**Who needs it**
- A builder of injection moulding machines, for auxiliary axes and as a service spare.
- It wants an AC servo motor with a mounting bracket round the coupling. A fitter must be able to swap it without setting up the amplifier.

**Performance**
- 400 W, 200 V class; 1.3 N m continuous at 2.7 A, 3.8 N m peak at 9 A; up to 4,500 rpm.
- 8,192 counts a turn over RS-485, error under 0.1°. Whole turns are kept on the amplifier's 3.6 V battery.
- Shaft load 245 N across at mid-length, 98 N along. Bearings: 20,000 h at 3,000 rpm.

**Fit** (seen from the shaft end)
- Frame size 60: 60 mm square flange, pilot 50 h7, four M5 holes on a 70 mm circle, plain shaft 14 h6 ending 30 mm ahead of the flange face.
- Machine pad: four M6 threads, 56 mm across by 14 mm along, near row 38 mm ahead of the flange face. The shaft is 27 mm above the pad. The pad ends 20 mm behind that row; the bed there is 5 mm lower.
- Coupling: 40 mm diameter. Clamp screws 9 mm ahead of the flange (reached from the left, 9 mm above centre) and 45.5 mm ahead (from above, 10.5 mm left).
- Leads leave to the right, for M4 studs and a nine-way socket; 50 N pull.
- At most 70 mm ahead of the flange face, 140 mm behind it, 100 mm wide before the leads bend, and 2 kg.

**Environment**
- Indoors, up to 40 °C, IP44. The machine cools like a 250 x 250 x 6 mm aluminium plate.

**Cost and making**
- 10,000 a year at €140 works cost.
- A small-motor factory: no single new tool above €60,000, bench assembly on one shift.

# The design

## What the numbers ask for

At 3,000 rpm, 1.3 N m is 408 W. The peak of 3.8 N m sizes the torque path, and the continuous 400 W sizes the cooling.

The 245 N acts 15 mm ahead of the flange face. With bearing centres 5.5 and 81 mm behind that face, the front bearing carries 245 x 96 / 75.5 = 312 N and the rear one 67 N. The front must therefore be the strong, fixed end.

One shift makes about six motors an hour, so angles that would need patient setting by hand are better measured and stored.

## Layout choices

| Choice | Taken | Alternative | Why it loses |
|---|---|---|---|
| Housing | extruded frame between two cast shields | one deep die casting | 2° of draft over 74 mm takes 2.6 mm a side, where the side wall is 3 mm; it also needs a large tool |
| Stator | twelve separate teeth, wound singly | whole rings, wound through 2.2 mm slot mouths | a needle needs a free lane; if that costs a quarter of the copper, 50 W of loss becomes 67 W |
| Rear bearing | 6900, 22 mm outside | a second 6202 | 35 mm cannot pass the 25.8 mm stator bore with the rotor, and 67 N does not need it |
| Feedback | optical disc | magnetic angle sensor | its error is typically some tenths of a degree; 0.1° is allowed |
| Bracket | gravity casting | milled from 82 mm bar | more than half of the bar becomes chips |
| Leads | fixed tails | sealed connectors at the motor | two more connector pairs work against €140 |

## Getting 1.3 N m out of a 60 mm square

The rotor is 24.9 mm across and 47 mm long. Rated torque asks 1.3 / (2 x 22,900 mm³) = 28 kPa of shear at its surface, which calls for neodymium magnets and a small gap. Ten poles of two magnets each sit on ten-sided cores. The gap is (25.8 - 24.9) / 2 = 0.45 mm. At 4,500 rpm a 2.4 g magnet pulls outward with about 6 N, which glue and a glass-fibre wrap hold.

Each tooth carries 58 turns of 0.574 mm wire, and four coils in series make a phase of 1.86 ohm. The copper fills 15.0 of 33 mm² on each side of a tooth, or 45%. Current density is 2.7 / 0.259 = 10.4 A/mm².

The cores are pressed on the shaft 0.007 to 0.026 mm tight. At the loosest that is about 18 MPa, good for roughly 30 N m of grip against 3.8.

## Getting 66 W out

At 400 W the current is about 2.6 A, and copper loses 3 x 2.6² x 1.86 = 38 W cold and about 50 W hot. Iron adds 12 W and bearings 4 W. Resin round the end turns leads heat to the frame, which is shrunk on the core by 0.09 mm.

From the flange to the nearer foot screws, the bracket costs about 66 x 0.038 / (150 x 0.00242) = 7 K. On a black plate at 40 °C I estimate the winding at about 110 °C, still to be tested. A bare plate adds nearly 20 K, close to the 130 °C limit of PET slot liners. That would leave nothing for hot spots, so the liners are of PEN, a class F film for 155 °C, which costs more. Before release the PBT end insulators and the FR4 board over the coils have to be checked at the same heat.

## Shaft, bearings and shields

The 6202's inner ring lies between a shaft collar and a circlip. Its outer ring stands 0.2 mm proud of the seat, so a screwed plate clamps it. The rear bearing slides against a 30 N wave washer, which lets the shaft grow.

With 312 N across and 98 + 30 N along, the 6202 sees an equivalent 0.42 kN. Against its 7.65 kN rating that gives (7.65 / 0.42)³ = 6,000 million turns, or 33,000 h at 3,000 rpm.

Bending at the front bearing is 245 N x 20.5 mm = 5.0 N m. The highest stress is in the 13.5 mm relief behind the shaft's collar: 67 N x 59.5 mm = 4.0 N m, or 16 MPa.

Four M3 x 80 screws tie the shields together. The frame's corners are relieved so that the M5 flange screws and washers fit behind the flange.

## An encoder that arrives phased

One count is 0.044°. A disc 0.005 mm off centre errs by 0.005 / 13.5 rad = 0.02°, so the disc has 0.2 mm of play on its hub, is centred on the turning shaft and is then glued. A shim sets the 0.4 mm optical gap.

The angle between disc and winding is measured on each motor and stored in the encoder. Rotor cores and shields need no angular keys, and the fitter need not set that angle. A small magnet and two latches count whole turns on under 10 µA.

## The bracket as coupling guard

A 46 mm bore leaves 3 mm round the coupling. The collar is 58 mm high because at the nose's 54 mm the M5 threads would break out. It hangs behind the pad's edge.

The hole over the front clamp screw is 7.5 mm across, which passes a key but stops a finger. Through a 14 mm hole a finger could reach the turning coupling, about 10 mm below, unless a plug were put back each time. ISO 13857 asks for 5 mm behind a round hole of up to 8 mm; the coupling's nearest point lies 8 mm down.

If 245 N lifts the shaft, each rear foot screw takes about 210 N, plus 34 N from peak torque. That is little beside the 9 kN or so to which an M6 screw of grade 8.8 is tightened.

## Pieces, materials, processes

| Piece | Material | Process | What it asks |
|---|---|---|---|
| Frame | 6063-T6 | extruded, sawn, bored | screw ways in the section |
| Shields | A380 | die cast, machined | draft, cored pockets, 0.4 mm stock |
| Bracket | A356 | gravity die cast, milled | thick flanks are acceptable |
| Tooth sheets | M400-50A | stamped, bonded | a small die, one tooth wide |
| End insulators, outlet, cap, lead cover, carrier | PBT-GF30 | injection moulded | draft, even walls |
| Shaft | C45 | turned, ground | a relief at ground shoulders |
| Rotor cores | sintered steel | pressed, bore ground | a constant section |
| Encoder hub | 6061-T6 | turned | seat and bore in one chucking |
| Bearing plate | S355 | stamped, tapped | flat |
| Gaskets | NBR | die cut | flat |

Bearings, magnets, screws, disc, lamp, detector, wire and plugs are bought. Lamp and detector are 105 °C grades; whether they stay below that behind so hot a winding isn't shown, and has to be measured on a bare plate before release.

## Leads

The 6 mm power lead enters a side outlet. Its phases are soldered to a board over the coils, and its earth core goes to a screw on the frame. All four are joined before the resin is poured, so the rear shield comes off without touching a power core. The encoder lead has a loop and plug under the cap. A crimped ferrule with two flats behind each rubber bush takes pull and twist.

## Assembly and service

1. Insulate and wind the teeth, close them to a ring and solder the board.
2. Shrink on the frame, fit the power lead and pot.
3. Build the rotor with both bearings and the front shield, then guide it in from the front.
4. Close the rear and tighten the tie screws to 0.9 N m.
5. Fit the encoder, store its angle, and fit the cap.
6. Screw on the bracket.

The encoder can be reached by four cap screws. A damaged power lead means a new stator.

## Check against the brief

- **Torque and current:** to be tested. My estimate of continuous torque has only about 1% in hand; if it falls short, the stack must grow into the 12.8 mm of length still free.
- **4,500 rpm on 200 V:** to be tested.
- **8,192 counts:** met, 2,048 lines x 4. **RS-485, turns kept on battery:** to be tested; the encoder board's small chips are not modelled.
- **Error under 0.1°:** to be tested; disc centring uses 0.02°.
- **Swap without set-up:** to be tested; it rests on the stored angle.
- **Shaft loads:** met; 16 MPa of bending, tripled for the relief's notch, is 48 MPa against about 250 MPa of fatigue strength for C45.
- **20,000 h:** met for fatigue at 33,000 h; grease life to be tested.
- **Flange, pilot and shaft:** met; 60 mm square, 50 h7, four 5.8 mm holes for M5 on 70 mm, and 14 h6 ending 30 mm ahead.
- **Pad and bed:** met; foot holes 56 by 14 mm from 38 mm ahead, shaft 27 mm up, and the motor clears the bed by 2 mm.
- **Coupling and its screws:** met; 3 mm all round, with key holes 45.5 mm ahead from above and 9 mm ahead from the left, the latter plugged.
- **Lead side and ends:** met; to the right, with 4.2 mm forks for M4 and a nine-way plug. **50 N pull:** to be tested.
- **Length:** met, 61 mm ahead and 127.2 mm behind.
- **Width:** met, 88.3 mm. **Mass:** met, 1.8 kg.
- **40 °C on the plate:** to be tested.
- **IP44:** to be tested. There is no shaft seal, only a 0.3 mm gap and a sealed bearing; if water passes, the front shield needs a lip seal.
- **€140, €60,000 a tool, one shift at 10,000 a year:** not costed; prices, tool quotes and assembly times are due before release. The extruded frame, one-tooth die, cast bracket, fixed leads and stored angle serve them.

Three weak spots remain. The tie screws have only 4.3 mm of thread in aluminium, whose strength with the frame hot must be worked out before release. Each of the bracket's foot holes leaves 1.7 mm to the bore and just cuts the foot's outer edge; the stress there under the tightened screw is still to be calculated. The winding has no temperature sensor and relies on the amplifier's overload trip. The buyer must be asked for that trip's curve; if it doesn't protect this winding, a sensor has to be added.

design.py (build123d, millimetres) builds the pieces and their assembly, and ends with product, the parts list, where each made piece names the folder of its shop programs. Its other words: bodies: what moves as one, the first standing still; joins: how the copies of a body hold; joints: a tree, each at 0 in the pose drawn; cables: drawn only; order: each copy with the way it comes from, and how far; show: about six seconds of the product at work; in_place: wound, tied or threaded where it sits; carries: the load of its use; yearly: how many are made in a year; spec: the ratings, loads, sizes and flows of such a product; drives: what moves each axis; tools: tool points with their payload; tolerances: datums, sizes and fits that matter, by piece. Part 1 of 2:

FILE: design.py
"""400 W AC servo motor, frame size 60, with a cast coupling bracket on its flange.

The motor lies along y with its flange face at y = 0. A name ending in _Y is a distance behind that face.
The motor's pieces are built along their own z, which points to the rear; their own y points down.
"""

import functools
import math

from build123d import *


# ---- Outside of the motor
SQUARE = 60
AXIS_Z = SQUARE / 2
MOTOR_L = 124.5
FLANGE_T, FLANGE_R = 7, 4
PILOT_D, PILOT_H = 50, 3  # standard face of frame size 60: pilot 50 h7
MOUNT_PCD, MOUNT_HOLE = 70, 5.8  # standard face of frame size 60: four holes for M5
OUTPUT_D, OUTPUT_L = 14, 30  # standard plain shaft 14 h6
NOTCH, NOTCH_R, EDGE = 19.5, 5, 1.5  # corner relief for the flange screws, and the chamfer beside it
FRAME_L = 74
REAR_Y, REAR_T = FLANGE_T + FRAME_L, 4.5
GASKET_Y, GASKET_T, GASKET_SQUEEZE, GASKET_BORE = REAR_Y + REAR_T, 1, 0.2, 52
CAP_Y = GASKET_Y + GASKET_T - GASKET_SQUEEZE
CAP_L, CAP_W, CAP_WALL = MOTOR_L - CAP_Y, 62, 2.2
CAP_LIP, CAP_LIP_L, CAP_EDGE, CAP_EDGE_R = 0.6, 2, 3.4, 2.5
CAP_PAD, CAP_PAD_FLAT, CAP_PAD_H = 58, 15, 2.7  # the raised back
CAP_COLUMN_D, CAP_RIB_W, CAP_RIB_R = 6.6, 3, 24.5  # a rib at each screw stands on the rear shield's ring and sets the gasket's squeeze
TIE_X, TIE_Z = 26, 15  # body screws at (26, 15), cap screws at (15, 26)
BODY_SCREW_L, CAP_SCREW_L = 80, 45
PLATE_SIZE, PLATE_AT = (24, 29), (1, 26)  # rating plate
STICKER_SIZE, STICKER_AT = (10, 21), (2, 57.5)
FILM_T, FILM_R = 0.1, 2

# ---- Fits, drafts and holes
SPIGOT_PLAY, GLUE_PLAY, NEST_PLAY = 0.03, 0.05, 0.1
PILOT_UNDER, OUTPUT_UNDER = 0.012, 0.005  # the middle of 50 h7 and of 14 h6
FITS = {"10 k5": (0.001, 0.007), "14 h6": (-0.011, 0), "14 p5": (0.018, 0.026), "15 k5": (0.001, 0.009), "50 h7": (-0.025, 0),
        "14 H6": (0, 0.011), "22 H7": (0, 0.021), "35 H7": (0, 0.025), "50 H7": (0, 0.025), "54 H7": (0, 0.03)}  # ISO 286: lower and upper deviation
LEAD_IN, EASE = 0.5, 0.3  # large and small chamfers on seats
MOULD_DRAFT, DIE_DRAFT, CORE_DRAFT = 1, 2, 3
MOULD_R = 0.6  # inside corners of mouldings
DIE_STOCK = 0.4  # on the machined faces of die castings
PITCH = {2.5: 0.45, 3: 0.5, 5: 0.8}
CLEAR = {2.5: 2.9, 3: 3.4, 6: 6.6}
PAN_HEAD = {2.2: (4.2, 1.8), 2.5: (5, 2.1), 3: (5.6, 2.4)}  # diameter, height

# ---- Bracket: its own z points forward and its own y up
BRACKET_D, BRACKET_L, BRACKET_BORE = 82, 61, 46
COLLAR_L, COLLAR_H, NOSE_H, BRACKET_EDGE_R = 15, 58, 54, 1.5
RECESS_D, RECESS_H = PILOT_D + 0.01, 3.5  # takes the pilot, 50 H7
MOUNT_THREAD, MOUNT_DRILL = 9.5, 12  # depths
FOOT_X, FOOT_AT, FOOT_BORE = 28, (38, 52), 10.5
FOOT_BORE_DEPTH = 15
ACCESS_D, ACCESS_X, ACCESS_AT = 7.5, -10.5, 45.5  # lets a key, but no finger, reach the coupling's clamp screw on the driven side
SIDE_D, SIDE_UP, SIDE_AT = 8.5, 9, 9  # reaches the clamp screw on the motor's side
SIDE_PLUG_X, SIDE_PLUG_D, SIDE_PLUG_L, SIDE_PLUG_KEY, SIDE_PITCH = -38.4, 8, 8, 4, 1  # DIN 906 M8 x 1, sunk; it binds on its taper
SIDE_FLOOR_X, SIDE_THREAD = SIDE_PLUG_X + SIDE_PLUG_L / 2, 8  # the thread begins where the plug is 8 across

# ---- Stator: 12 teeth that are wound apart, each with 58 turns of AWG 23 wire in five layers; star, 1.86 ohm a phase
# Hot, it gives 1.3 N m at 2.7 A and 3.8 N m at 9 A. At 400 W it loses 50 W in the copper, 12 W in the iron and 4 W in the bearings.
TEETH, FIRST_TOOTH = 12, 15
STATOR_D, STATOR_BORE, SHEET_T, SHEETS = 54, 25.8, 0.5, 94
STACK_Y, STACK_L = 21.5, SHEETS * SHEET_T
FRAME_BORE = 53  # in front of the shoulder that the stack stops on
REAR_BORE, REAR_BORE_Y = 55, 72  # leaves more resin round the terminals, and takes the rear shield's spigot
TOOTH_W, SHOE_X, YOKE_X, SLOT_MOUTH, SLOT_R = 3.9, 13.8, 24.3, 2.2, 0.4
JOINT_X, JOINT_V = 26.1, 0.4  # the tongue and groove between two teeth
INDEX_D = 1  # a notch in each tooth's back, by which the fixtures hold and clock it
STATOR_SHRINK = 0.09  # the frame is shrunk on at 180 C
LINER_T, LINER_LAP, FLAP_PLAY = 0.2, 2, 0.02  # the liner laps both end insulators, and its flaps lap each other
PEG_XS, PEG_D, PEG_L, PEG_OVER = (14.6, 25.5), 1, 2, 0.04
LEDGE_H, CROWN_T, CROWN_R = LINER_LAP + 0.1, 0.9, 0.8  # the liner's end lies under the ledge
INNER_WALL_X, INNER_WALL_W, INNER_WALL_H = 13, 6.4, 5
OUTER_WALL_R, OUTER_WALL_W, BOBBIN_H = 26.4, 11.6, 7
COIL_X0, COIL_X1, COIL_CORE_W, SADDLE_H = SHOE_X + LINER_T, YOKE_X - LINER_T, TOOTH_W + 2 * LINER_T, LEDGE_H + CROWN_T
COIL_BUILD, WIRE_D = 3.5, 0.574  # AWG 23
PIN_AT, PIN_D, PIN_L, PIN_FLOOR, PIN_HOLE = (25, 2.4), 0.8, 6.5, 2, 1  # terminal pins: along and across the tooth; their holes in the board
PIN_OVER = 0.005  # the pin's knurled foot cuts its own way
PIN_NOTCH_W, PIN_NOTCH_Z, WRAP_H = 2.6, 5, 1.4  # where the wire's ends are wrapped and soldered
LINK_Y, LINK_T, LINK_D, LINK_BORE = STACK_Y + STACK_L + BOBBIN_H, 1, 53, 33  # connection board
PHASE_R, PHASE_ANGLES, PHASE_HOLE = 22, (39.5, -39.5, -9.5), 1.3
POTTING_Y, POTTING_END_Y, POTTING_STEP = 14.2, 78.7, (29, 77)  # its faces, and the step round the rear bearing's boss

# ---- Rotor: 10 poles of two magnets each, between ribs; air gap 0.45
POLES = 10
CORE_AF, CORE_BORE, CORE_L, CORE_PRESS, CORE_RIB = 19.6, 14, STACK_L / 2, 0.022, 0.5
MAGNET_W, MAGNET_T, MAGNET_EDGE, WRAP_T = 5.7, 2.5, 2.1, 0.15
PUTTY_D, PUTTY_H = 2, 1.2

# ---- Bearings and shaft
FRONT_BEARING, FRONT_BEARING_Y = (15, 35, 11, 21.4), 0  # 6202: bore, outside, width, inner ring's outside
REAR_BEARING, REAR_BEARING_Y = (10, 22, 6, 13.8), 78  # 6900, which passes the stator's bore; both bearings have C3 clearance
JOURNAL_OVER, FRONT_SEAT_OVER, REAR_SEAT_OVER = 0.004, 0.01, 0.012  # within k5 on the shaft, and H7 in the shields
JOURNAL_Y, SHAFT_COLLAR_D, SHAFT_NECK_D = -2.5, 18, 13
RELIEF_W, RELIEF_DEPTH, CENTRE_D = 1.5, 0.25, 4
CIRCLIP_GROOVE, CIRCLIP_SLOT, CIRCLIP_T = 14.3, 1.1, 1  # DIN 471 15 x 1
CIRCLIP_LUG, CIRCLIP_B, CIRCLIP_HOLE, CIRCLIP_WIDE, CIRCLIP_GAP = 3.6, 2.2, 1.7, 3.4, 3.3
WAVE_OD, WAVE_ID, WAVE_T, WAVE_HIGH, WAVE_BITE = 21.6, 17.8, 0.3, 1.2, 0.2  # free height 2.06, so 30 N as fitted
STUB_D, STUB_PLAY, STUB_FLAT, STUB_FLAT_L = 6, 0.01, 2.5, 5  # the flat clocks the encoder's hub
RETAINER_D, RETAINER_BORE, RETAINER_T, RETAINER_R = 50, 30, 2.5, 21.2  # bearing plate, and the radius of its screws
RETAINER_ANGLES = (30, 150, 270)
RETAINER_TAB_W, RETAINER_TAB_R, RETAINER_PLAY, RIM_H = 5, 26.1, 0.2, 1.5  # the plate lies in a rim of the shield, and its tab in a notch

# ---- Insides of the shields
RETAINER_Y, RETAINER_NIP = FRONT_BEARING_Y + FRONT_BEARING[2], 0.2  # the outer ring stands proud of the hub, so that the plate clamps it
FRONT_HUB_L = RETAINER_Y - RETAINER_NIP
SHAFT_HOLE, LIP_T = 15.6, 1.5
FRONT_POCKET, FRONT_POCKET_FLOOR, RIB_W, POCKET_R, FLOOR_R = (20, 24.3), 1.5, 7, 1.5, 0.8
RETAINER_SINK, TIE_SINK = (5, 2.6), (6, 5.3)  # counterbores: diameter, depth
REAR_SPIGOT, REAR_WEB, REAR_POCKET, REAR_HUB_D = 2, 2.5, (15.4, 24.8), 28
REAR_BOSS_D, REAR_BOSS_H, REAR_HOLE = 32, 2, 11
REAR_SEAT = (REAR_BEARING_Y - REAR_Y, REAR_BEARING_Y - REAR_Y + REAR_BEARING[2] + WAVE_HIGH)  # its mouth and floor
RING_D, RING_BORE = GASKET_BORE - NEST_PLAY, 48  # as high as the boss; it centres gasket and cap

# ---- Encoder: 2,048 lines, 8,192 counts a turn
STUB_Y, SHIM_D, SHIM_T = 88, 12, 0.5  # the shim is chosen from 0.1 to 1 to set the optical gap
HUB_Y, HUB_D, HUB_FLANGE_D, HUB_FLANGE_T = STUB_Y + SHIM_T, 11, 17, 1.5
DISC_Y, DISC_D, DISC_BORE, DISC_T = 96.5, 32, 10, 1
DISC_PLAY, HUB_SPIGOT_L = 0.2, 1.3  # room to centre the disc's track on the turning shaft
HUB_L, HUB_SCREW_Y, HUB_SCREW_L = DISC_Y + HUB_SPIGOT_L - HUB_Y, 92, 3
TURN_MAGNET = (12, 6.1, 2)  # for the counter of whole turns
SHAFT_END_Y = HUB_Y + HUB_L + TURN_MAGNET[2]
TRACK_R, OPTICAL_GAP = 13.5, 0.4
MASK, DETECTOR = (5, 4, 0.5), (6, 5, 1.3)
BOARD_Y = DISC_Y + DISC_T + OPTICAL_GAP + MASK[2] + DETECTOR[2]
BOARD_D, BOARD_BORE, BOARD_T, BOARD_HOLE = 48, 13.5, 1.2, 2.7
POST_R, POST_ANGLES, POST_D = 20.5, (30, 150, 270), 6
POST_H, POST_LEAN = BOARD_Y - GASKET_Y, 0.15
DOWEL_ANGLES, DOWEL_POST_D, DOWEL_D, DOWEL_L = (60, 120), 3.4, 2, 1.8  # moulded pegs that fill two holes of the board, beside the detector
CRUSH_R, CRUSH_BITE = 0.6, 0.02  # three ribs centre the carrier on its boss without play
CARRIER_LIFT, CARRIER_T, CARRIER_BORE, SKIRT_T = 2.2, 1.8, 16, 1.6
LAMP_D, LAMP_H, LAMP_CUP_D, LAMP_CUP_H = 4.7, 5.5, 7.6, 3.5
LAMP_LEG, LAMP_PITCH, LAMP_LEG_R, LAMP_HOLE = 0.45, 2.54, 21.5, 0.9
SOCKET, SOCKET_AT, SOCKET_FLOOR = (10.8, 4.3, 4.1), (2, -11.5), 1.6  # JST GH, six ways, top entry
INNER_PLUG = (8.7, 3, 5.7)

# ---- Leads
LEAD_D, CORE_WIRE_D = 6, 1.5
ENCODER_LEAD_Y, ENCODER_LEAD_UP = 105, 9
COVER_X, COVER_L, COVER_W, COVER_R = 31.7, 27, 14, 2  # the lead's cover, on a pad of the cap
COVER_SCREW, COVER_PILOT, COVER_HOLE = 10, 1.75, 2.4
OUTLET_Y, OUTLET_L, OUTLET_W, OUTLET_H, OUTLET_WALL = 73, 16, 15, 12, 1.8
OUTLET_X = SQUARE / 2 + GASKET_T - GASKET_SQUEEZE
OUTLET_EAR, OUTLET_R, OUTLET_SCREWS = 28, 3.5, [(5, -10.8), (0, 10.8)]  # to the rear and upward from its middle
BAY_L, BAY_H, EARTH_SCREW = 10.2, 5.5, (-2.9, -8.9)  # the outlet's bay over the earth screw
LEAD_HOLE_D, LEAD_HOLE_Y, LEAD_SLEEVE = 7, 76, (7.4, 6, 2.5)  # in the frame's wall, and its lining
BUSH_HOLE, BUSH_NECK, BUSH_FLANGE, BUSH_FLANGE_T, BUSH_TAIL = 8.6, 9.2, 10.6, 1.5, (8, 3)  # the hole squeezes the neck's wall by a fifth
BUSH_SQUEEZE = 0.3  # of the inner flange, under the lead's cover
FERRULE_D, FERRULE_AF, FERRULE_FLANGE_T, FERRULE_BARREL, FERRULE_L = 10, 8, 1, 7, 3.5  # crimped on each lead behind its bush
PLUG_AT, PLUG_HEADING = (107, 58), -62
PLUG_CLAMP, PLUG_BODY, PLUG_WAY, PLUG_PITCH = (21, 16), (11, 14), (9, 3.5), 4.14  # length, square
FORK_W, FORK_L, FORK_T, FORK_SLOT, BARREL_D, BARREL_L = 6.6, 7.5, 0.75, 4.2, 3.2, 5
SLEEVE_D, SLEEVE_L = 4.6, 6
MARKER_D, MARKER_L, MARKER_X = 4.2, 5.5, 15.2  # a tube on each core, behind its terminal
PALE_BUNDLE, BLACK_BUNDLE, TIE_BITE = 16.5, 14.5, 0.2
TAG_T, TAG_L, LOCK_D, LOCK_T = 0.3, 10.5, 6, 0.4  # earth tag and its serrated washer
TERMINALS = [((79, 56, 10), 61, -5), ((88, 56, 10), 59, -5), ((97, 54, 11), 61, -5), ((130, 89, 0.7), 172, 0)]  # tip, heading, rise

STANDING = (Align.CENTER, Align.CENTER, Align.MIN)
HANGING = (Align.CENTER, Align.CENTER, Align.MAX)


def polar(radius, angle):
    return radius * math.cos(math.radians(angle)), radius * math.sin(math.radians(angle))


def corners(x, y):
    return [(x, y), (-x, y), (-x, -y), (x, -y)]


def slope(degrees):
    return math.tan(math.radians(degrees))


MOUNT_HOLES = corners(*polar(MOUNT_PCD / 2, 45))
BODY_SCREWS = corners(TIE_X, TIE_Z)
CAP_SCREWS = corners(TIE_Z, TIE_X)
RETAINER_SCREWS = [polar(RETAINER_R, a) for a in RETAINER_ANGLES]
POSTS = [polar(POST_R, a) for a in POST_ANGLES]
DOWELS = [polar(POST_R, a) for a in DOWEL_ANGLES]
FOOT_HOLES = [(x, at) for x in (-FOOT_X, FOOT_X) for at in FOOT_AT]
SIDE_THREADS = [*((2.5, place) for place in OUTLET_SCREWS), (3, EARTH_SCREW)]
COVER_SCREWS = [(-COVER_SCREW, 0), (COVER_SCREW, 0)]
TOOTH_ANGLES = [FIRST_TOOTH + k * 360 / TEETH for k in range(TEETH)]
MAGNET_PLACES = [Location((0, 0, row * CORE_L), k * 360 / POLES) for row in (0, 1) for k in range(POLES)]
LAMP_LEGS = [(side * LAMP_PITCH / 2, LAMP_LEG_R) for side in (-1, 1)]


def on_tooth(point, angle):
    """A point given along and across a tooth, for the tooth at that angle."""
    return tuple(Vector(*point).rotate(Axis.Z, angle))[:2]


PINS = [(PIN_AT[0], side * PIN_AT[1]) for side in (1, -1)]
COIL_ENDS = [[on_tooth(pin, a) for pin in PINS] for a in TOOTH_ANGLES]
PHASE_PADS = [polar(PHASE_R, a) for a in PHASE_ANGLES]


# ---- Shared outlines and features
def body_outline(width=SQUARE, inset=0, top_edge=EDGE, side_edge=EDGE, blend=0):
    """The square with its relieved corners."""
    x, y, notch, reach = width / 2 - inset, SQUARE / 2 - inset, NOTCH - inset, 20
    with BuildSketch() as outline:
        Rectangle(2 * x, 2 * y)
        with Locations(*corners(notch + reach, notch + reach)):
            RectangleRounded(2 * reach, 2 * reach, NOTCH_R + inset, mode=Mode.SUBTRACT)
        if not inset:
            chamfer([v for v in outline.vertices() if abs(v.Y) > y - 0.01], top_edge)
            if blend:
                fillet([v for v in outline.vertices() if abs(v.Y) > y - top_edge - 0.01], blend)
            if side_edge:
                chamfer([v for v in outline.vertices() if abs(v.X) > x - 0.01], side_edge)
    return outline.sketch


def pocket_outline(radii, rib_angles):
    """The cored ring of a shield, between its ribs."""
    with BuildSketch() as outline:
        Circle(radii[1])
        Circle(radii[0], mode=Mode.SUBTRACT)
        for angle in rib_angles:
            Rectangle(SQUARE, RIB_W, rotation=angle, align=(Align.MIN, Align.CENTER), mode=Mode.SUBTRACT)
        fillet(outline.vertices().filter_by(lambda v: abs(v.Y) > 0.01), POCKET_R)
    return outline.sketch


def bracket_outline(height, round_below=True):
    with BuildSketch() as outline:
        Rectangle(2 * BRACKET_D, height)
        with Locations(Rot(0, 0, 90)):
            Circle(BRACKET_D / 2, mode=Mode.INTERSECT)
        fillet([v for v in outline.vertices() if abs(v.Y) > 1 and (round_below or v.Y > 0)], BRACKET_EDGE_R)
    return outline.sketch


def joint_line(side):
    """The edge of a tooth along x that meets its neighbour, from the slot outward: a tongue on one side, a groove on the other."""
    slot, rim = YOKE_X / math.cos(math.pi / TEETH), (STATOR_D + STATOR_SHRINK) / 2
    return [on_tooth(p, side * 180 / TEETH) for p in ((slot, 0), (JOINT_X - JOINT_V, 0), (JOINT_X, JOINT_V), (JOINT_X + JOINT_V, 0), (rim, 0))]


def slot_edge(x, flaps=0):
    """How far the slot's middle lies from that of a tooth along x, less so many flaps of the liner."""
    return x * slope(180 / TEETH) - flaps * (LINER_T + FLAP_PLAY) - FLAP_PLAY


def liner_path():
    """The liner's outer face beside a tooth along x: long flap, shoe, flank, yoke, short flap."""
    flank, long_end, short_end = TOOTH_W / 2, COIL_X1 - LINER_T, COIL_X1 - LINER_T - LINER_LAP
    return [(long_end, slot_edge(long_end)), (SHOE_X, slot_edge(SHOE_X)), (SHOE_X, flank), (YOKE_X, flank), (YOKE_X, slot_edge(YOKE_X, 1)), (short_end, slot_edge(short_end, 1))]


def outlet_outline(inset=0, bay=True):
    """The power outlet's box, with its bay."""
    with BuildSketch() as outline:
        RectangleRounded(OUTLET_L - 2 * inset, OUTLET_W - 2 * inset, OUTLET_R - inset)
        if bay:
            with Locations(((BAY_L - OUTLET_L) / 2, (OUTLET_W - OUTLET_EAR) / 4)):
                RectangleRounded(BAY_L - 2 * inset, (OUTLET_EAR + OUTLET_W) / 2 - 2 * inset, OUTLET_R - inset)
    return outline.sketch


def ferrule_outline(play=0):
    with BuildSketch() as outline:
        Circle((FERRULE_D + play) / 2)
        Rectangle(2 * FERRULE_D, FERRULE_AF + play, mode=Mode.INTERSECT)
    return outline.sketch


def retainer_outline():
    with BuildSketch() as outline:
        Circle(RETAINER_D / 2)
        RectangleRounded(RETAINER_TAB_W, RETAINER_TAB_R, 0.5, align=(Align.CENTER, Align.MIN))
    return outline.sketch


def octagon(across, flat):
    with BuildSketch() as outline:
        Rectangle(across, across)
        chamfer(outline.vertices(), (across - flat) / 2)
    return outline.sketch


def turned(*profile):
    """A solid of revolution about z, from its (radius, z) corners."""
    with BuildPart() as part:
        with BuildSketch(Plane.XZ):
            Polygon(*profile, align=None)
        revolve(axis=Axis.Z)
    return part.part


def blind_thread(d, thread, drill):
    """A tapped hole with its drill's point, from z = 0 up."""
    core = (d - PITCH[d]) / 2
    return turned((0, 0), (d / 2, 0), (d / 2, thread), (core, thread), (core, drill), (0, drill + core * slope(20)))


def ring(outside, bore, height):
    with BuildPart() as part:
        Cylinder(outside / 2, height, align=STANDING)
        Cylinder(bore / 2, height, align=STANDING, mode=Mode.SUBTRACT)
    return part.part


def circles(part, diameter, z):
    """The round edges of that diameter about the axis, at that height."""
    return [e for e in part.edges().filter_by(GeomType.CIRCLE) if abs(e.radius - diameter / 2) < 0.004 and (e.arc_center - Vector(0, 0, z)).length < 0.01]


# ---- Bracket and housing
def make_bracket():
    with BuildPart() as bracket:
        extrude(bracket_outline(COLLAR_H), amount=COLLAR_L)
        extrude(Plane.XY.offset(COLLAR_L) * bracket_outline(NOSE_H, round_below=False), amount=BRACKET_L - COLLAR_L)
        Cylinder(BRACKET_BORE / 2, BRACKET_L, align=STANDING, mode=Mode.SUBTRACT)
        Cylinder(RECESS_D / 2, RECESS_H, align=STANDING, mode=Mode.SUBTRACT)
        chamfer(circles(bracket, RECESS_D, 0) + circles(bracket, BRACKET_BORE, BRACKET_L), LEAD_IN)
        with Locations(*MOUNT_HOLES):
            add(blind_thread(5, MOUNT_THREAD, MOUNT_DRILL), mode=Mode.SUBTRACT)
        top = Plane((0, NOSE_H / 2, 0), x_dir=(1, 0, 0), z_dir=(0, 1, 0))
        with Locations(top):
            with Locations(*[(x, -at) for x, at in FOOT_HOLES]):
                CounterBoreHole(CLEAR[6] / 2, FOOT_BORE / 2, FOOT_BORE_DEPTH)
            with Locations((ACCESS_X, -ACCESS_AT)):
                Cylinder(ACCESS_D / 2, NOSE_H / 2, align=HANGING, mode=Mode.SUBTRACT)
        with Locations(Plane((SIDE_FLOOR_X, SIDE_UP, SIDE_AT), z_dir=(-1, 0, 0))):
            Cylinder(SIDE_D / 2, BRACKET_D, align=STANDING, mode=Mode.SUBTRACT)
            Cylinder(SIDE_PLUG_D / 2, SIDE_THREAD, align=HANGING, mode=Mode.SUBTRACT)
            Cylinder((SIDE_PLUG_D - SIDE_PITCH) / 2, -SIDE_FLOOR_X, align=HANGING, mode=Mode.SUBTRACT)
    return bracket.part


def flange_outline():
    with BuildSketch() as outline:
        RectangleRounded(SQUARE, SQUARE, FLANGE_R)
    return outline.sketch


def front_pockets():
    with BuildPart() as pockets:
        extrude(Plane.XY.offset(FRONT_HUB_L + DIE_STOCK) * pocket_outline(FRONT_POCKET, RETAINER_ANGLES), amount=FRONT_POCKET_FLOOR - FRONT_HUB_L - DIE_STOCK, taper=CORE_DRAFT)
        fillet(pockets.edges().group_by(Axis.Z)[0], FLOOR_R)
    return pockets.part


def make_front_shield():
    pilot, spigot, seat_d = PILOT_D - PILOT_UNDER, FRAME_BORE - SPIGOT_PLAY, FRONT_BEARING[1] + FRONT_SEAT_OVER
    nest, rim = RETAINER_D + RETAINER_PLAY, FRONT_HUB_L + RIM_H
    with BuildPart() as shield:
        extrude(flange_outline(), amount=FLANGE_T, taper=DIE_DRAFT)
        Cylinder(spigot / 2, rim, align=STANDING)
        with Locations((0, 0, FRONT_HUB_L)):
            Cylinder(nest / 2, RIM_H, align=STANDING, mode=Mode.SUBTRACT)
        add(front_pockets(), mode=Mode.SUBTRACT)
        Cylinder(pilot / 2, PILOT_H, align=HANGING)
        with Locations((0, 0, FRONT_BEARING_Y)):
            Cylinder(seat_d / 2, FRONT_HUB_L, align=STANDING, mode=Mode.SUBTRACT)
        with Locations((0, 0, LIP_T - PILOT_H)):
            Cylinder(RETAINER_BORE / 2, PILOT_H, align=STANDING, mode=Mode.SUBTRACT)  # clears the circlip and the inner ring
        Hole(SHAFT_HOLE / 2)
        chamfer(circles(shield, pilot, -PILOT_H) + circles(shield, spigot, rim) + circles(shield, seat_d, FRONT_HUB_L), LEAD_IN)
        chamfer(circles(shield, nest, rim), EASE)
        with Locations((0, 0, FRONT_HUB_L)):
            Box(RETAINER_TAB_W + RETAINER_PLAY, SQUARE, RIM_H, align=(Align.CENTER, Align.MIN, Align.MIN), mode=Mode.SUBTRACT)
        with Locations(*MOUNT_HOLES):
            Hole(MOUNT_HOLE / 2)
        for places, z, d, (sink, depth) in ((BODY_SCREWS, 0, 3, TIE_SINK), (RETAINER_SCREWS, -PILOT_H, 2.5, RETAINER_SINK)):
            with Locations(*[(x, y, z) for x, y in places]):
                Cylinder(sink / 2, depth, align=STANDING, mode=Mode.SUBTRACT)
                Hole(CLEAR[d] / 2)
    return shield.part


def seat_relief():
    """Lets the stack's sharp edge reach its shoulder: radius, and height above the shoulder."""
    deep = STATOR_D / 2 + RELIEF_DEPTH
    return [(deep, 0), (deep, RELIEF_W / 3), (STATOR_D / 2, RELIEF_W)]


def make_frame():
    with BuildPart() as frame:
        extrude(body_outline(), amount=FRAME_L)
        with Locations(*BODY_SCREWS, *CAP_SCREWS):
            Hole(CLEAR[3] / 2)
        Hole(FRAME_BORE / 2)
        with Locations((0, 0, STACK_Y - FLANGE_T)):
            Cylinder(STATOR_D / 2, FRAME_L, align=STANDING, mode=Mode.SUBTRACT)
            add(turned((0, 0), *seat_relief(), (0, RELIEF_W)), mode=Mode.SUBTRACT)
        with Locations((0, 0, REAR_BORE_Y - FLANGE_T)):
            Cylinder(REAR_BORE / 2, FRAME_L, align=STANDING, mode=Mode.SUBTRACT)
        chamfer(circles(frame, FRAME_BORE, 0) + circles(frame, STATOR_D, REAR_BORE_Y - FLANGE_T) + circles(frame, REAR_BORE, FRAME_L), EASE)
        with BuildSketch(Plane.YZ):  # for the power cores, the outlet's screws and the earth screw
            with Locations((0, LEAD_HOLE_Y - FLANGE_T)):
                Circle(LEAD_HOLE_D / 2)
            for d, (back, up) in SIDE_THREADS:
                with Locations((-up, OUTLET_Y + back - FLANGE_T)):
                    Circle(d / 2)
        extrude(amount=SQUARE, mode=Mode.SUBTRACT)
    return frame.part


def rear_pockets():
    with BuildPart() as pockets:
        extrude(Plane.XY.offset(-REAR_SPIGOT - DIE_STOCK) * pocket_outline(REAR_POCKET, POST_ANGLES), amount=REAR_SPIGOT + DIE_STOCK + REAR_T - REAR_WEB, taper=CORE_DRAFT)
        fillet(pockets.edges().group_by(Axis.Z)[-1], FLOOR_R)
    return pockets.part


def make_rear_shield():
    spigot, boss, seat_d = REAR_BORE - SPIGOT_PLAY, REAR_BOSS_D - SPIGOT_PLAY, REAR_BEARING[1] + REAR_SEAT_OVER
    (mouth, floor), back = REAR_SEAT, REAR_T + REAR_BOSS_H
    with BuildPart() as shield:
        extrude(body_outline(), amount=REAR_T, taper=DIE_DRAFT)
        Cylinder(spigot / 2, REAR_SPIGOT, align=HANGING)
        add(rear_pockets(), mode=Mode.SUBTRACT)
        with Locations((0, 0, REAR_T)):
            Cylinder(boss / 2, REAR_BOSS_H, align=STANDING)
            add(ring(RING_D, RING_BORE, REAR_BOSS_H))
        with Locations((0, 0, mouth)):
            Cylinder(REAR_HUB_D / 2, -mouth, align=STANDING)
            Cylinder(seat_d / 2, floor - mouth, align=STANDING, mode=Mode.SUBTRACT)
        Hole(REAR_HOLE / 2)
        chamfer(circles(shield, spigot, -REAR_SPIGOT) + circles(shield, seat_d, mouth) + circles(shield, boss, back), LEAD_IN)
        chamfer(circles(shield, RING_D, back), EASE)
        with Locations(*BODY_SCREWS, *CAP_SCREWS):
            Hole(3 / 2)
        with Locations(*POSTS):
            Hole(2.5 / 2)
    return shield.part


def make_gasket():
    with BuildPart() as gasket:
        extrude(body_outline(), amount=GASKET_T)
        Hole(GASKET_BORE / 2)
        with Locations(*CAP_SCREWS):
            Hole(CLEAR[3] / 2)
    return gasket.part


CAP_LEAD = Plane((COVER_X, -ENCODER_LEAD_UP, ENCODER_LEAD_Y - CAP_Y), x_dir=(0, 0, 1), z_dir=(1, 0, 0))
FERRULE_SINK = BUSH_FLANGE_T - BUSH_SQUEEZE


@functools.cache
def cap_skin():
    with BuildPart() as skin:
        extrude(body_outline(CAP_W, top_edge=CAP_EDGE, side_edge=0, blend=CAP_EDGE_R), amount=CAP_L, taper=MOULD_DRAFT)
        with BuildSketch():
            Rectangle(CAP_W + 2 * CAP_LIP, 2 * NOTCH - 1)
        extrude(amount=CAP_LIP_L, taper=MOULD_DRAFT)
        extrude(Plane.XY.offset(CAP_L) * octagon(CAP_PAD, CAP_PAD_FLAT), amount=CAP_PAD_H, taper=CORE_DRAFT)
        with BuildSketch(CAP_LEAD):  # the pad of the lead's cover runs on down to the lip
            with Locations((COVER_L / 2, 0)):
                pad = Rectangle(ENCODER_LEAD_Y - CAP_Y + COVER_L / 2, COVER_W, align=(Align.MAX, Align.CENTER))
            fillet(pad.vertices().group_by(Axis.X)[-1], COVER_R)
        extrude(amount=-CAP_WALL)
    return skin.part


@functools.cache
def cap_room():
    """The cap's hollow, with the four screw holes. It follows the rear shield's outline, so that the rim lies on the gasket all round."""
    lean, deep = MOULD_DRAFT / 2 + 0.1, CAP_L - CAP_WALL + CAP_PAD_H
    column, hole, grow = CAP_COLUMN_D / 2, CLEAR[3] / 2, CAP_L * slope(lean)
    with BuildPart() as ribs:
        with BuildSketch():
            for x, y in CAP_SCREWS:
                with Locations(Rot(0, 0, math.degrees(math.atan2(y, x))) * Pos(CAP_RIB_R, 0)):
                    Rectangle(column, CAP_RIB_W, align=(Align.MIN, Align.CENTER))
        extrude(amount=deep, taper=-lean)
        Cylinder((RING_D + NEST_PLAY) / 2, GASKET_Y + REAR_BOSS_H - CAP_Y, align=STANDING, mode=Mode.SUBTRACT)
    with BuildPart() as room:
        extrude(body_outline(inset=CAP_WALL), amount=CAP_L - CAP_WALL, taper=MOULD_DRAFT)
        extrude(Plane.XY.offset(CAP_L - CAP_WALL) * octagon(CAP_PAD - 2 * CAP_WALL, CAP_PAD_FLAT - CAP_WALL), amount=CAP_PAD_H, taper=CORE_DRAFT)
        fillet(room.faces().sort_by(Axis.Z)[-1].edges(), MOULD_R)
        add(ribs.part, mode=Mode.SUBTRACT)
        with Locations(*CAP_SCREWS):
            Cone(column, column + grow, CAP_L, align=STANDING, mode=Mode.SUBTRACT)
            Cone(hole + grow, hole, CAP_L, align=STANDING)
    return room.part


def lead_pocket():
    """In the cap's pad: the seat of the bush's flange, the keyed pocket of the ferrule with its floor, and the screws' pilot holes."""
    through = 3 * CAP_WALL
    with BuildPart() as pocket:
        Cylinder((FERRULE_D + 2 * NEST_PLAY) / 2, FERRULE_SINK, align=HANGING)
        extrude(Plane.XY.offset(-FERRULE_SINK) * ferrule_outline(NEST_PLAY), amount=-FERRULE_FLANGE_T)
        Cylinder(FERRULE_BARREL / 2 + NEST_PLAY, through, align=HANGING)
        with Locations(*COVER_SCREWS):
            Cylinder(COVER_PILOT / 2, through, align=HANGING)
    return CAP_LEAD * pocket.part


def make_encoder_cap():
    with BuildPart() as cap:
        add(cap_skin())
        add(cap_room(), mode=Mode.SUBTRACT)
        add(lead_pocket(), mode=Mode.SUBTRACT)
    return cap.part


def make_lead_cover():
    with BuildPart() as cover:
        with BuildSketch():
            RectangleRounded(COVER_L, COVER_W, COVER_R)
        extrude(amount=CAP_WALL, taper=MOULD_DRAFT)
        fillet(cover.faces().sort_by(Axis.Z)[-1].edges(), MOULD_R)
        Hole(BUSH_HOLE / 2)
        with Locations(*COVER_SCREWS):
            Hole(COVER_HOLE / 2)
    return cover.part


def outlet_room():
    with BuildPart() as room:
        extrude(outlet_outline(OUTLET_WALL, bay=False), amount=OUTLET_H - CAP_WALL, taper=MOULD_DRAFT)
        fillet(room.faces().sort_by(Axis.Z)[-1].edges(), MOULD_R)
        extrude(outlet_outline(OUTLET_WALL), amount=BAY_H - OUTLET_WALL, taper=MOULD_DRAFT)
        Cylinder(BUSH_HOLE / 2, OUTLET_H, align=STANDING)
    return room.part


def make_power_outlet():
    with BuildPart() as outlet:
        with BuildSketch():
            RectangleRounded(OUTLET_L, OUTLET_EAR, OUTLET_R)
        extrude(amount=CAP_WALL, taper=MOULD_DRAFT)
        extrude(outlet_outline(), amount=BAY_H, taper=MOULD_DRAFT)
        extrude(outlet_outline(bay=False), amount=OUTLET_H, taper=MOULD_DRAFT)
        fillet(outlet.faces().sort_by(Axis.Z)[-1].edges(), 1)
        add(outlet_room(), mode=Mode.SUBTRACT)
        with Locations(*OUTLET_SCREWS):
            Hole(CLEAR[2.5] / 2)
    return outlet.part


def make_outlet_gasket():
    with BuildPart() as gasket:
        with BuildSketch():
            RectangleRounded(OUTLET_L, OUTLET_EAR, OUTLET_R)
            add(outlet_outline(OUTLET_WALL), mode=Mode.SUBTRACT)
            with Locations(*OUTLET_SCREWS):
                Circle(CLEAR[2.5] / 2, mode=Mode.SUBTRACT)
        extrude(amount=GASKET_T)
    return gasket.part


def make_ferrule():
    """Its flange, under z = 0, is shut in on both faces and by its flats: it takes pull, push and twist on the lead."""
    with BuildPart() as ferrule:
        extrude(ferrule_outline(), amount=-FERRULE_FLANGE_T)
        Cylinder(FERRULE_BARREL / 2, FERRULE_L, align=HANGING)
        Hole(LEAD_D / 2)
    return ferrule.part


def make_cable_bush():
    bore, neck, flange, lip = LEAD_D / 2, BUSH_NECK / 2, BUSH_FLANGE / 2, BUSH_FLANGE_T
    tail, end = BUSH_TAIL[0] / 2, CAP_WALL + lip + BUSH_TAIL[1]
    return turned((bore, -lip), (neck, -lip), (flange, -lip / 2), (flange, 0), (neck, 0), (neck, CAP_WALL), (flange, CAP_WALL),
                  (flange, CAP_WALL + lip), (neck, CAP_WALL + lip), (tail, end), (bore, end))


def film(size):
    with BuildPart() as label:
        with BuildSketch():
            RectangleRounded(*size, FILM_R)
        extrude(amount=FILM_T)
    return label.part


def make_rating_plate():
    return film(PLATE_SIZE)


def make_sticker():
    return film(STICKER_SIZE)


# ---- Stator
def lamination_outline():
    """One tooth along x, with its shoe and its length of the yoke."""
    lip = [(x, x * slope(180 / TEETH) - SLOT_MOUTH / 2 / math.cos(math.pi / TEETH)) for x in (STATOR_BORE / 4, SHOE_X)]
    half = [*lip, (SHOE_X, TOOTH_W / 2), (YOKE_X, TOOTH_W / 2)]
    with BuildSketch() as outline:
        Polygon(*[(x, -y) for x, y in half], *joint_line(-1), (STATOR_D, 0), *joint_line(1)[::-1], *half[::-1], align=None)
        fillet([v for v in outline.vertices() if abs(abs(v.Y) - TOOTH_W / 2) < 0.01], SLOT_R)
        Circle((STATOR_D + STATOR_SHRINK) / 2, mode=Mode.INTERSECT)
        Circle(STATOR_BORE / 2, mode=Mode.SUBTRACT)
        with Locations((STATOR_D / 2, 0)):
            Circle(INDEX_D / 2, mode=Mode.SUBTRACT)
    return outline.sketch


def make_lamination():
    """A split core: each tooth is stacked, insulated and wound by itself on a spindle, and the twelve are then closed to a ring, tongue in groove."""
    with BuildPart() as sheet:
        extrude(lamination_outline(), amount=SHEET_T)
        with Locations(*[(x, 0) for x in PEG_XS]):
            Hole(PEG_D / 2)
    return sheet.part


@functools.cache
def make_slot_liner():
    """Wraps one side of a coil. Its flaps are folded shut after winding, and part that coil from the next. The stack's middle is z = 0."""
    with BuildPart() as liner:
        with BuildSketch():
            with BuildLine():
                FilletPolyline(*liner_path(), radius=SLOT_R)
                offset(amount=LINER_T, side=Side.RIGHT)
            make_face()
        extrude(amount=STACK_L / 2 + LINER_LAP, both=True)
    return liner.part


def bobbin_walls(inset):
    """The end insulator's inner and outer wall, standing in from the slot's faces."""
    with BuildSketch() as inner:
        with Locations((INNER_WALL_X, 0)):
            Rectangle(SHOE_X + inset - INNER_WALL_X, INNER_WALL_W, align=(Align.MIN, Align.CENTER))
    with BuildSketch() as outer:
        with Locations((YOKE_X - inset, 0)):
            Rectangle(OUTER_WALL_W, OUTER_WALL_W, align=(Align.MIN, Align.CENTER))
        Circle(OUTER_WALL_R, mode=Mode.INTERSECT)
    return inner.sketch, outer.sketch


@functools.cache
def make_end_insulator():
    """Pressed by two pegs on the end of a tooth that lies along x. Up to its ledge it carries on the tooth's outline, under the liners."""
    with BuildPart() as bobbin:
        with BuildSketch():
            add(bobbin_walls(0))
            with Locations((SHOE_X, 0)):
                Rectangle(YOKE_X - SHOE_X, TOOTH_W, align=(Align.MIN, Align.CENTER))
        extrude(amount=LEDGE_H)
        for wall, height in zip(bobbin_walls(LINER_T), (INNER_WALL_H, BOBBIN_H)):
            extrude(Plane.XY.offset(LEDGE_H) * wall, amount=height - LEDGE_H, taper=MOULD_DRAFT / 2 + 0.1)
        with BuildSketch(Plane.YZ.offset(SHOE_X)) as crown:
            with Locations((0, LEDGE_H)):
                Rectangle(COIL_CORE_W, CROWN_T, align=(Align.CENTER, Align.MIN))
            fillet(crown.vertices().group_by(Axis.Y)[-1], CROWN_R)
        extrude(amount=YOKE_X - SHOE_X)
        with Locations(*[(x, y, PIN_NOTCH_Z) for x, y in PINS]):
            Box(2 * PIN_NOTCH_W, PIN_NOTCH_W, BOBBIN_H, align=STANDING, mode=Mode.SUBTRACT)
            Cylinder((PIN_D - PIN_OVER) / 2, PIN_NOTCH_Z - PIN_FLOOR, align=HANGING, mode=Mode.SUBTRACT)
        with Locations(*[(x, 0) for x in PEG_XS]):
            Cylinder((PEG_D + PEG_OVER) / 2, PEG_L, align=HANGING)
        chamfer(bobbin.edges().group_by(Axis.Z)[0], 0.2)
    return bobbin.part


def make_terminal_pin():
    with BuildPart() as pin:
        Cylinder(PIN_D / 2, PIN_L, align=STANDING)
        chamfer(pin.edges().filter_by(GeomType.CIRCLE), 0.2)
    return pin.part


@functools.cache
def make_coil():
    """The wound wire as one body, with its two ends wrapped round the pins"""
    near, far, under_flap = COIL_X0 + FLAP_PLAY, COIL_X1 - FLAP_PLAY, liner_path()[-1][0] - LINER_T
    builds = [(near, slot_edge(near, 1) - COIL_CORE_W / 2 - FLAP_PLAY), (under_flap, slot_edge(under_flap, 2) - COIL_CORE_W / 2), (far, COIL_BUILD)]
    length = STACK_L + 2 * SADDLE_H
    with BuildPart() as coil:
        for x, build in builds:
            with BuildSketch(Plane.YZ.offset(x)):
                with Locations((0, STACK_L / 2)):
                    RectangleRounded(COIL_CORE_W + 2 * build, length + 2 * build, CROWN_R + build)
        loft(ruled=True)
        with BuildSketch(Plane.YZ.offset(SHOE_X)):
            with Locations((0, STACK_L / 2)):
                RectangleRounded(COIL_CORE_W, length, CROWN_R)
        extrude(amount=YOKE_X - SHOE_X, mode=Mode.SUBTRACT)
        with Locations(*[(x, y, STACK_L + PIN_NOTCH_Z) for x, y in PINS]):
            add(ring(PIN_D + 2 * WIRE_D, PIN_D, WRAP_H))
    return coil.part


def make_connection_board():
    with BuildPart() as board:
        with BuildSketch():
            Circle(LINK_D / 2)
            Circle(LINK_BORE / 2, mode=Mode.SUBTRACT)
            with Locations(*[p for ends in COIL_ENDS for p in ends]):
                Circle(PIN_HOLE / 2, mode=Mode.SUBTRACT)
            with Locations(*PHASE_PADS):
                Circle(PHASE_HOLE / 2, mode=Mode.SUBTRACT)
        extrude(amount=LINK_T)
    return board.part


def outlet_resin():
    """What runs through the frame's wall into the power outlet, round the ferrule and the earth screw."""
    with BuildPart() as resin:
        add(outlet_room())
        Box(OUTLET_EAR, OUTLET_EAR, OUTLET_H - CAP_WALL - BUSH_FLANGE_T, align=STANDING, mode=Mode.INTERSECT)
        extrude(outlet_outline(OUTLET_WALL), amount=SQUARE / 2 - OUTLET_X)
        with Locations((LEAD_HOLE_Y - OUTLET_Y, 0)):
            Cylinder(LEAD_SLEEVE[1] / 2, OUTLET_X - OUTER_WALL_R - LEAD_IN, align=HANGING)
        with Locations((POTTING_END_Y - OUTLET_Y, 0)):
            Box(OUTLET_L, OUTLET_EAR, 2 * OUTLET_H, align=(Align.MIN, Align.CENTER, Align.CENTER), mode=Mode.SUBTRACT)
        with Locations(OUTLET_PLACE.inverse() * POWER_FERRULE_PLACE):
            add(make_ferrule(), mode=Mode.SUBTRACT)
            Cylinder(LEAD_D / 2, FERRULE_L, align=HANGING, mode=Mode.SUBTRACT)
        with Locations(OUTLET_PLACE.inverse() * TAG_PLACE):
            add(make_earth_tag(), mode=Mode.SUBTRACT)
            Cylinder(LOCK_D / 2, TAG_T + LOCK_T + PAN_HEAD[3][1], align=STANDING, mode=Mode.SUBTRACT)
    return resin.part.solids().sort_by(SortBy.VOLUME)[-1]


def make_potting():
    """Resin round the end turns, over the connection board and all its joints, and in the power outlet; its origin lies in the stack's front face.
    It is poured under vacuum round a mandrel, with the power lead in place. What soaks into the slots and the coils isn't drawn"""
    bore, front, rear, seat = STATOR_BORE / 2, POTTING_Y - STACK_Y, POTTING_END_Y - STACK_Y, REAR_BORE_Y - STACK_Y
    step_r, step_z = POTTING_STEP[0] / 2, POTTING_STEP[1] - STACK_Y
    own = at(STACK_Y).inverse()
    with BuildPart() as resin:
        add(turned((bore, front), (FRAME_BORE / 2, front), (FRAME_BORE / 2, 0), (bore, 0)))
        add(turned((bore, STACK_L), (STATOR_D / 2, STACK_L), (STATOR_D / 2, seat), (REAR_BORE / 2, seat), (REAR_BORE / 2, rear), (step_r, rear), (step_r, step_z), (bore, step_z)))
        with PolarLocations(bore + GLUE_PLAY, TEETH):  # in the slots' mouths
            Box(SHOE_X - bore, SLOT_MOUTH - GLUE_PLAY, STACK_L, align=(Align.MIN, Align.CENTER, Align.MIN))
        with BuildSketch(Plane.XY.offset(-LEDGE_H)):  # the liners' room
            RegularPolygon(YOKE_X, TEETH, major_radius=False)
            RegularPolygon(SHOE_X, TEETH, major_radius=False, mode=Mode.SUBTRACT)
        extrude(amount=STACK_L + 2 * LEDGE_H, mode=Mode.SUBTRACT)
        with PolarLocations(0, TEETH, FIRST_TOOTH):
            add([Pos(0, 0, STACK_L) * make_end_insulator(), Rot(180, 0, 0) * make_end_insulator()], mode=Mode.SUBTRACT)
            add(make_coil(), mode=Mode.SUBTRACT)
        with Locations(*[(x, y, STACK_L + PIN_FLOOR) for ends in COIL_ENDS for x, y in ends]):
            Cylinder(PIN_D / 2, PIN_L, align=STANDING, mode=Mode.SUBTRACT)
        add(Pos(0, 0, LINK_Y - STACK_Y) * make_connection_board(), mode=Mode.SUBTRACT)
        add(own * OUTLET_PLACE * outlet_resin())
        add(own * core_ways(), mode=Mode.SUBTRACT)
    return resin.part.solids().sort_by(SortBy.VOLUME)[-1]


# ---- Rotor
def shaft_steps():
    """From the output end to the rear: diameter, and the y at which it ends."""
    return [(OUTPUT_D - OUTPUT_UNDER, JOURNAL_Y), (FRONT_BEARING[0] + JOURNAL_OVER, RETAINER_Y), (SHAFT_COLLAR_D, STACK_Y), (CORE_BORE + CORE_PRESS, STACK_Y + STACK_L),
            (SHAFT_NECK_D, REAR_BEARING_Y), (REAR_BEARING[0] + JOURNAL_OVER, STUB_Y), (STUB_D - STUB_PLAY, SHAFT_END_Y)]


def shaft_grooves():
    """Diameter, the y at which it starts, and width: the circlip's groove, and a relief at each ground shoulder."""
    relief = 2 * RELIEF_DEPTH
    return [(CIRCLIP_GROOVE, FRONT_BEARING_Y - CIRCLIP_SLOT, CIRCLIP_SLOT),
            (OUTPUT_D - relief, JOURNAL_Y - RELIEF_W, RELIEF_W), (FRONT_BEARING[0] - relief, RETAINER_Y - RELIEF_W, RELIEF_W),
            (CORE_BORE - relief, STACK_Y, RELIEF_W), (REAR_BEARING[0] - relief, REAR_BEARING_Y, RELIEF_W),
            (STUB_D - relief, STUB_Y, RELIEF_W)]


def make_shaft():
    """Its origin lies in the flange face."""
    steps = shaft_steps()
    with BuildPart() as shaft:
        start = -OUTPUT_L
        for d, end in steps:
            with Locations((0, 0, start)):
                Cylinder(d / 2, end - start, align=STANDING)
            start = end
        chamfer(circles(shaft, steps[0][0], -OUTPUT_L), LEAD_IN)
        chamfer(circles(shaft, steps[1][0], JOURNAL_Y) + [e for k in (3, 5, 6) for e in circles(shaft, *steps[k])], EASE)
        for d, y, width in shaft_grooves():
            add(Pos(0, 0, y) * ring(SHAFT_COLLAR_D, d, width), mode=Mode.SUBTRACT)
        with Locations((0, 0, -OUTPUT_L), Location((0, 0, SHAFT_END_Y), (180, 0, 0))):
            Cone(CENTRE_D / 2, 0, CENTRE_D / 2 * slope(60), align=STANDING, mode=Mode.SUBTRACT)
        with Locations((-STUB_FLAT, 0, HUB_SCREW_Y)):
            Box(STUB_D, STUB_D, STUB_FLAT_L, align=(Align.MAX, Align.CENTER, Align.CENTER), mode=Mode.SUBTRACT)
    return shaft.part


def core_outline():
    with BuildSketch() as outline:
        RegularPolygon(CORE_AF / 2, POLES, major_radius=False, rotation=180 / POLES)
        with PolarLocations(math.hypot(CORE_AF / 2, MAGNET_W / 2), POLES, 180 / POLES):
            Rectangle(2 * CORE_RIB, CORE_RIB)
    return outline.sketch


def make_rotor_core():
    with BuildPart() as core:
        extrude(core_outline(), amount=CORE_L)
        Hole(CORE_BORE / 2)
        chamfer(circles(core, CORE_BORE, 0), EASE)
    return core.part


def make_magnet():
    """Its flat lies on the core's flat that faces x."""
    flat, half = CORE_AF / 2, MAGNET_W / 2
    with BuildPart() as magnet:
        with BuildSketch():
            with BuildLine():
                Polyline((flat + MAGNET_EDGE, half), (flat, half), (flat, -half), (flat + MAGNET_EDGE, -half))
                ThreePointArc((flat + MAGNET_EDGE, -half), (flat + MAGNET_T, 0), (flat + MAGNET_EDGE, half))
            make_face()
        extrude(amount=CORE_L)
    return magnet.part


def make_magnet_wrap():
    """Glass fibre, and the resin that beds it on the magnets' crowns."""
    crown = CORE_AF + 2 * MAGNET_T
    with BuildPart() as wrap:
        add(ring(crown + 2 * WRAP_T, crown - 1, STACK_L))
        with Locations(*MAGNET_PLACES):
            add(make_magnet(), mode=Mode.SUBTRACT)
    return wrap.part


def make_balance_putty():
    with BuildPart() as dab:
        Cylinder(PUTTY_D / 2, PUTTY_H, align=STANDING)
        fillet(dab.edges().sort_by(Axis.Z)[-1], 0.8)
    return dab.part


# ---- Bearings
def raceway(bore, outside, width, play):
    """The path of the balls."""
    with BuildPart() as path:
        with Locations((0, 0, width / 2)):
            Torus((bore + outside) / 4, 0.15 * (outside - bore) + play)
    return path.part


def inner_ring(bore, outside, width, shoulder):
    with BuildPart() as part:
        add(ring(shoulder, bore, width))
        add(raceway(bore, outside, width, 0.04), mode=Mode.SUBTRACT)
    return part.part


def outer_ring(bore, outside, width, shoulder):
    """With its balls and seals as one body"""
    with BuildPart() as part:
        add([ring(outside, shoulder + 0.4, width), raceway(bore, outside, width, 0)])
        chamfer(circles(part, outside, 0) + circles(part, outside, width), 0.3)
    return part.part


def make_front_inner_ring():
    return inner_ring(*FRONT_BEARING)

def make_front_outer_ring():
    return outer_ring(*FRONT_BEARING)


def make_rear_inner_ring():
    return inner_ring(*REAR_BEARING)


def make_rear_outer_ring():
    return outer_ring(*REAR_BEARING)


def make_bearing_plate():
    with BuildPart() as plate:
        extrude(retainer_outline(), amount=RETAINER_T)
        Hole(RETAINER_BORE / 2)
        with Locations(*RETAINER_SCREWS):
            Hole(2.5 / 2)
    return plate.part


def make_circlip():
    inner, across = CIRCLIP_GROOVE / 2, (CIRCLIP_GAP + CIRCLIP_WIDE) / 2
    down = math.sqrt((inner + CIRCLIP_LUG - CIRCLIP_HOLE) ** 2 - across**2)
    with BuildPart() as clip:
        with BuildSketch():
            with Locations((0, 0.2 * CIRCLIP_B)):
                Circle(inner + 0.8 * CIRCLIP_B)
            with Locations((-across, -0.6 * inner), (across, -0.6 * inner)):
                Rectangle(CIRCLIP_WIDE, inner + CIRCLIP_LUG, align=(Align.CENTER, Align.MAX))
            Circle(inner + CIRCLIP_LUG, mode=Mode.INTERSECT)
            Circle(inner, mode=Mode.SUBTRACT)
            Rectangle(CIRCLIP_GAP, inner + 2 * CIRCLIP_LUG, align=(Align.CENTER, Align.MAX), mode=Mode.SUBTRACT)
            with Locations((-across, -down), (across, -down)):
                Circle(CIRCLIP_HOLE / 2, mode=Mode.SUBTRACT)
        extrude(amount=CIRCLIP_T)
    return clip.part


def make_wave_washer():
    wave = (WAVE_HIGH + WAVE_BITE - WAVE_T) / 2
    rim = lambda d: Edge.make_spline([(*polar(d / 2, a), wave + wave * math.cos(math.radians(3 * a))) for a in range(0, 360, 10)], periodic=True)
    with BuildPart() as washer:
        extrude(Face.make_surface_from_curves(rim(WAVE_ID), rim(WAVE_OD)), amount=WAVE_T, dir=(0, 0, 1))
    return washer.part


# ---- Encoder
def make_encoder_hub():
    seat_z, spigot = HUB_L - HUB_SPIGOT_L, DISC_BORE - DISC_PLAY
    with BuildPart() as hub:
        Cylinder(HUB_D / 2, seat_z, align=STANDING)
        with Locations((0, 0, seat_z)):
            Cylinder(HUB_FLANGE_D / 2, HUB_FLANGE_T, align=HANGING)
            Cylinder(spigot / 2, HUB_SPIGOT_L, align=STANDING)
        Hole(STUB_D / 2)
        chamfer(circles(hub, STUB_D, 0) + circles(hub, spigot, HUB_L), EASE)
        with Locations(Plane((0, 0, HUB_SCREW_Y - HUB_Y), z_dir=(-1, 0, 0))):
            Cylinder(3 / 2, HUB_D, align=STANDING, mode=Mode.SUBTRACT)
    return hub.part


def make_turn_magnet():
    return ring(*TURN_MAGNET)


def make_hub_shim():
    return ring(SHIM_D, STUB_D, SHIM_T)


def make_code_disc():
    return ring(DISC_D, DISC_BORE, DISC_T)


def carrier_holes():
    with BuildPart() as holes:
        with Locations(*POSTS):
            Cone(CLEAR[2.5] / 2 + POST_LEAN, CLEAR[2.5] / 2, POST_H, align=STANDING)
    return holes.part


def make_encoder_carrier():
    deck, pilot, post = CARRIER_LIFT + CARRIER_T, REAR_BOSS_D + 0.1, POST_D / 2
    with BuildPart() as carrier:
        with BuildSketch():  # skirt and feet, round the rear shield's boss
            Circle(pilot / 2 + SKIRT_T)
            for angle in POST_ANGLES:
                with Locations(polar(POST_R - post, angle)):
                    SlotCenterToCenter(POST_D, POST_D, rotation=angle)
            Circle(pilot / 2, mode=Mode.SUBTRACT)
            with Locations(*[polar((REAR_BOSS_D - SPIGOT_PLAY) / 2 + CRUSH_R - CRUSH_BITE, angle) for angle in POST_ANGLES]):
                Circle(CRUSH_R)
        extrude(amount=CARRIER_LIFT)
        add(Pos(0, 0, CARRIER_LIFT) * ring(BOARD_D, CARRIER_BORE, CARRIER_T))
        with Locations(*[(x, y, deck) for x, y in POSTS]):
            Cone(post, post - POST_LEAN, POST_H - deck, align=STANDING)
        add(carrier_holes(), mode=Mode.SUBTRACT)
        with Locations(*[(x, y, POST_H) for x, y in DOWELS]):
            Cone(DOWEL_POST_D / 2 + POST_LEAN, DOWEL_POST_D / 2, POST_H - deck, align=HANGING)
            Cylinder(DOWEL_D / 2, DOWEL_L, align=STANDING)
        chamfer(carrier.edges().group_by(Axis.Z)[-1], EASE)
        with BuildSketch(Plane.XY.offset(deck)):  # the lamp's cup, open for its legs
            with Locations((0, TRACK_R)):
                Circle(LAMP_CUP_D / 2)
                Circle(LAMP_D / 2 + GLUE_PLAY, mode=Mode.SUBTRACT)
                Rectangle(LAMP_PITCH + 1, LAMP_CUP_D, align=(Align.CENTER, Align.MIN), mode=Mode.SUBTRACT)
        extrude(amount=LAMP_CUP_H, taper=MOULD_DRAFT)
    return carrier.part


LAMP_Y = GASKET_Y + CARRIER_LIFT + CARRIER_T


def make_lamp():
    """An infrared diode under a collimating lens; its legs are bent out and up into the board."""
    with BuildPart() as lamp:
        Cylinder(LAMP_D / 2, LAMP_H, align=STANDING)
        fillet(lamp.edges().sort_by(Axis.Z)[-1], 1.8)
        for x, y in LAMP_LEGS:
            with Locations((x, 0, 0.5)):
                Box(LAMP_LEG, y - TRACK_R, LAMP_LEG, align=(Align.CENTER, Align.MIN, Align.MIN))
            with Locations((x, y - TRACK_R, 0.5)):
                Box(LAMP_LEG, LAMP_LEG, BOARD_Y + BOARD_T - LAMP_Y, align=STANDING)
    return lamp.part


def block(size):
    with BuildPart() as part:
        Box(*size, align=STANDING)
    return part.part


def make_slit_mask():
    return block(MASK)


def make_detector():
    return block(DETECTOR)


def make_encoder_board():
    with BuildPart() as board:
        add(ring(BOARD_D, BOARD_BORE, BOARD_T))
        with Locations(*POSTS):
            Hole(BOARD_HOLE / 2)
        with Locations(*DOWELS):
            Hole(DOWEL_D / 2)
        with Locations(*LAMP_LEGS):
            Hole(LAMP_HOLE / 2)
    return board.part


def make_board_socket():
    with BuildPart() as socket:
        Box(*SOCKET, align=STANDING)
        with Locations((0, 0, SOCKET_FLOOR)):
            Box(*INNER_PLUG, align=STANDING, mode=Mode.SUBTRACT)
    return socket.part


def make_board_plug():
    with BuildPart() as plug:
        Box(*INNER_PLUG, align=STANDING)
        with Locations((0, -INNER_PLUG[1] / 2, INNER_PLUG[2])):
            Box(4, 1, 2.4, align=(Align.CENTER, Align.MAX, Align.MAX))  # the latch's thumb pad
    return plug.part


# ---- Ends of the leads
def make_encoder_plug():
    """Nine ways with latch and cable clamp; the lead comes in along x."""
    (clamp_l, clamp), (body_l, body), (way_l, way) = PLUG_CLAMP, PLUG_BODY, PLUG_WAY
    along = (Align.MIN, Align.CENTER, Align.CENTER)
    with BuildPart() as plug:
        for x, size in ((5, 10), (12, clamp)):
            with BuildSketch(Plane.YZ.offset(x)):
                RectangleRounded(size, size, 1.5)
        loft()
        with BuildSketch(Plane.YZ.offset(12)):
            RectangleRounded(clamp, clamp, 1.5)
        extrude(amount=clamp_l - 12)
        with BuildSketch(Plane.YZ):  # the jaw that grips the lead
            RectangleRounded(13, 12, 2)
        extrude(amount=5)
        with Locations((clamp_l, 0, 0)):
            Box(body_l, body, body, align=along)
        with BuildSketch(Plane.YZ.offset(clamp_l + body_l)):
            with GridLocations(PLUG_PITCH, PLUG_PITCH, 3, 3):
                Rectangle(way, way)
                Circle(1.1, mode=Mode.SUBTRACT)
        extrude(amount=way_l)
        with BuildSketch(Plane.XZ):  # the latch rocks on its root
            with Locations((clamp_l, body / 2)):
                Polygon((6, 0), (8, 0), (8, 2.2), (12, 2.2), (12, 0.8), (13.5, 0.8), (15, 2.8), (14, 3.8), (-1, 4.6), (-1, 3.2), (6, 2.4), align=None)
        extrude(amount=2, both=True)
        with BuildSketch(Plane.YZ):
            Circle(LEAD_D / 2)
        extrude(amount=8, mode=Mode.SUBTRACT)
    return plug.part
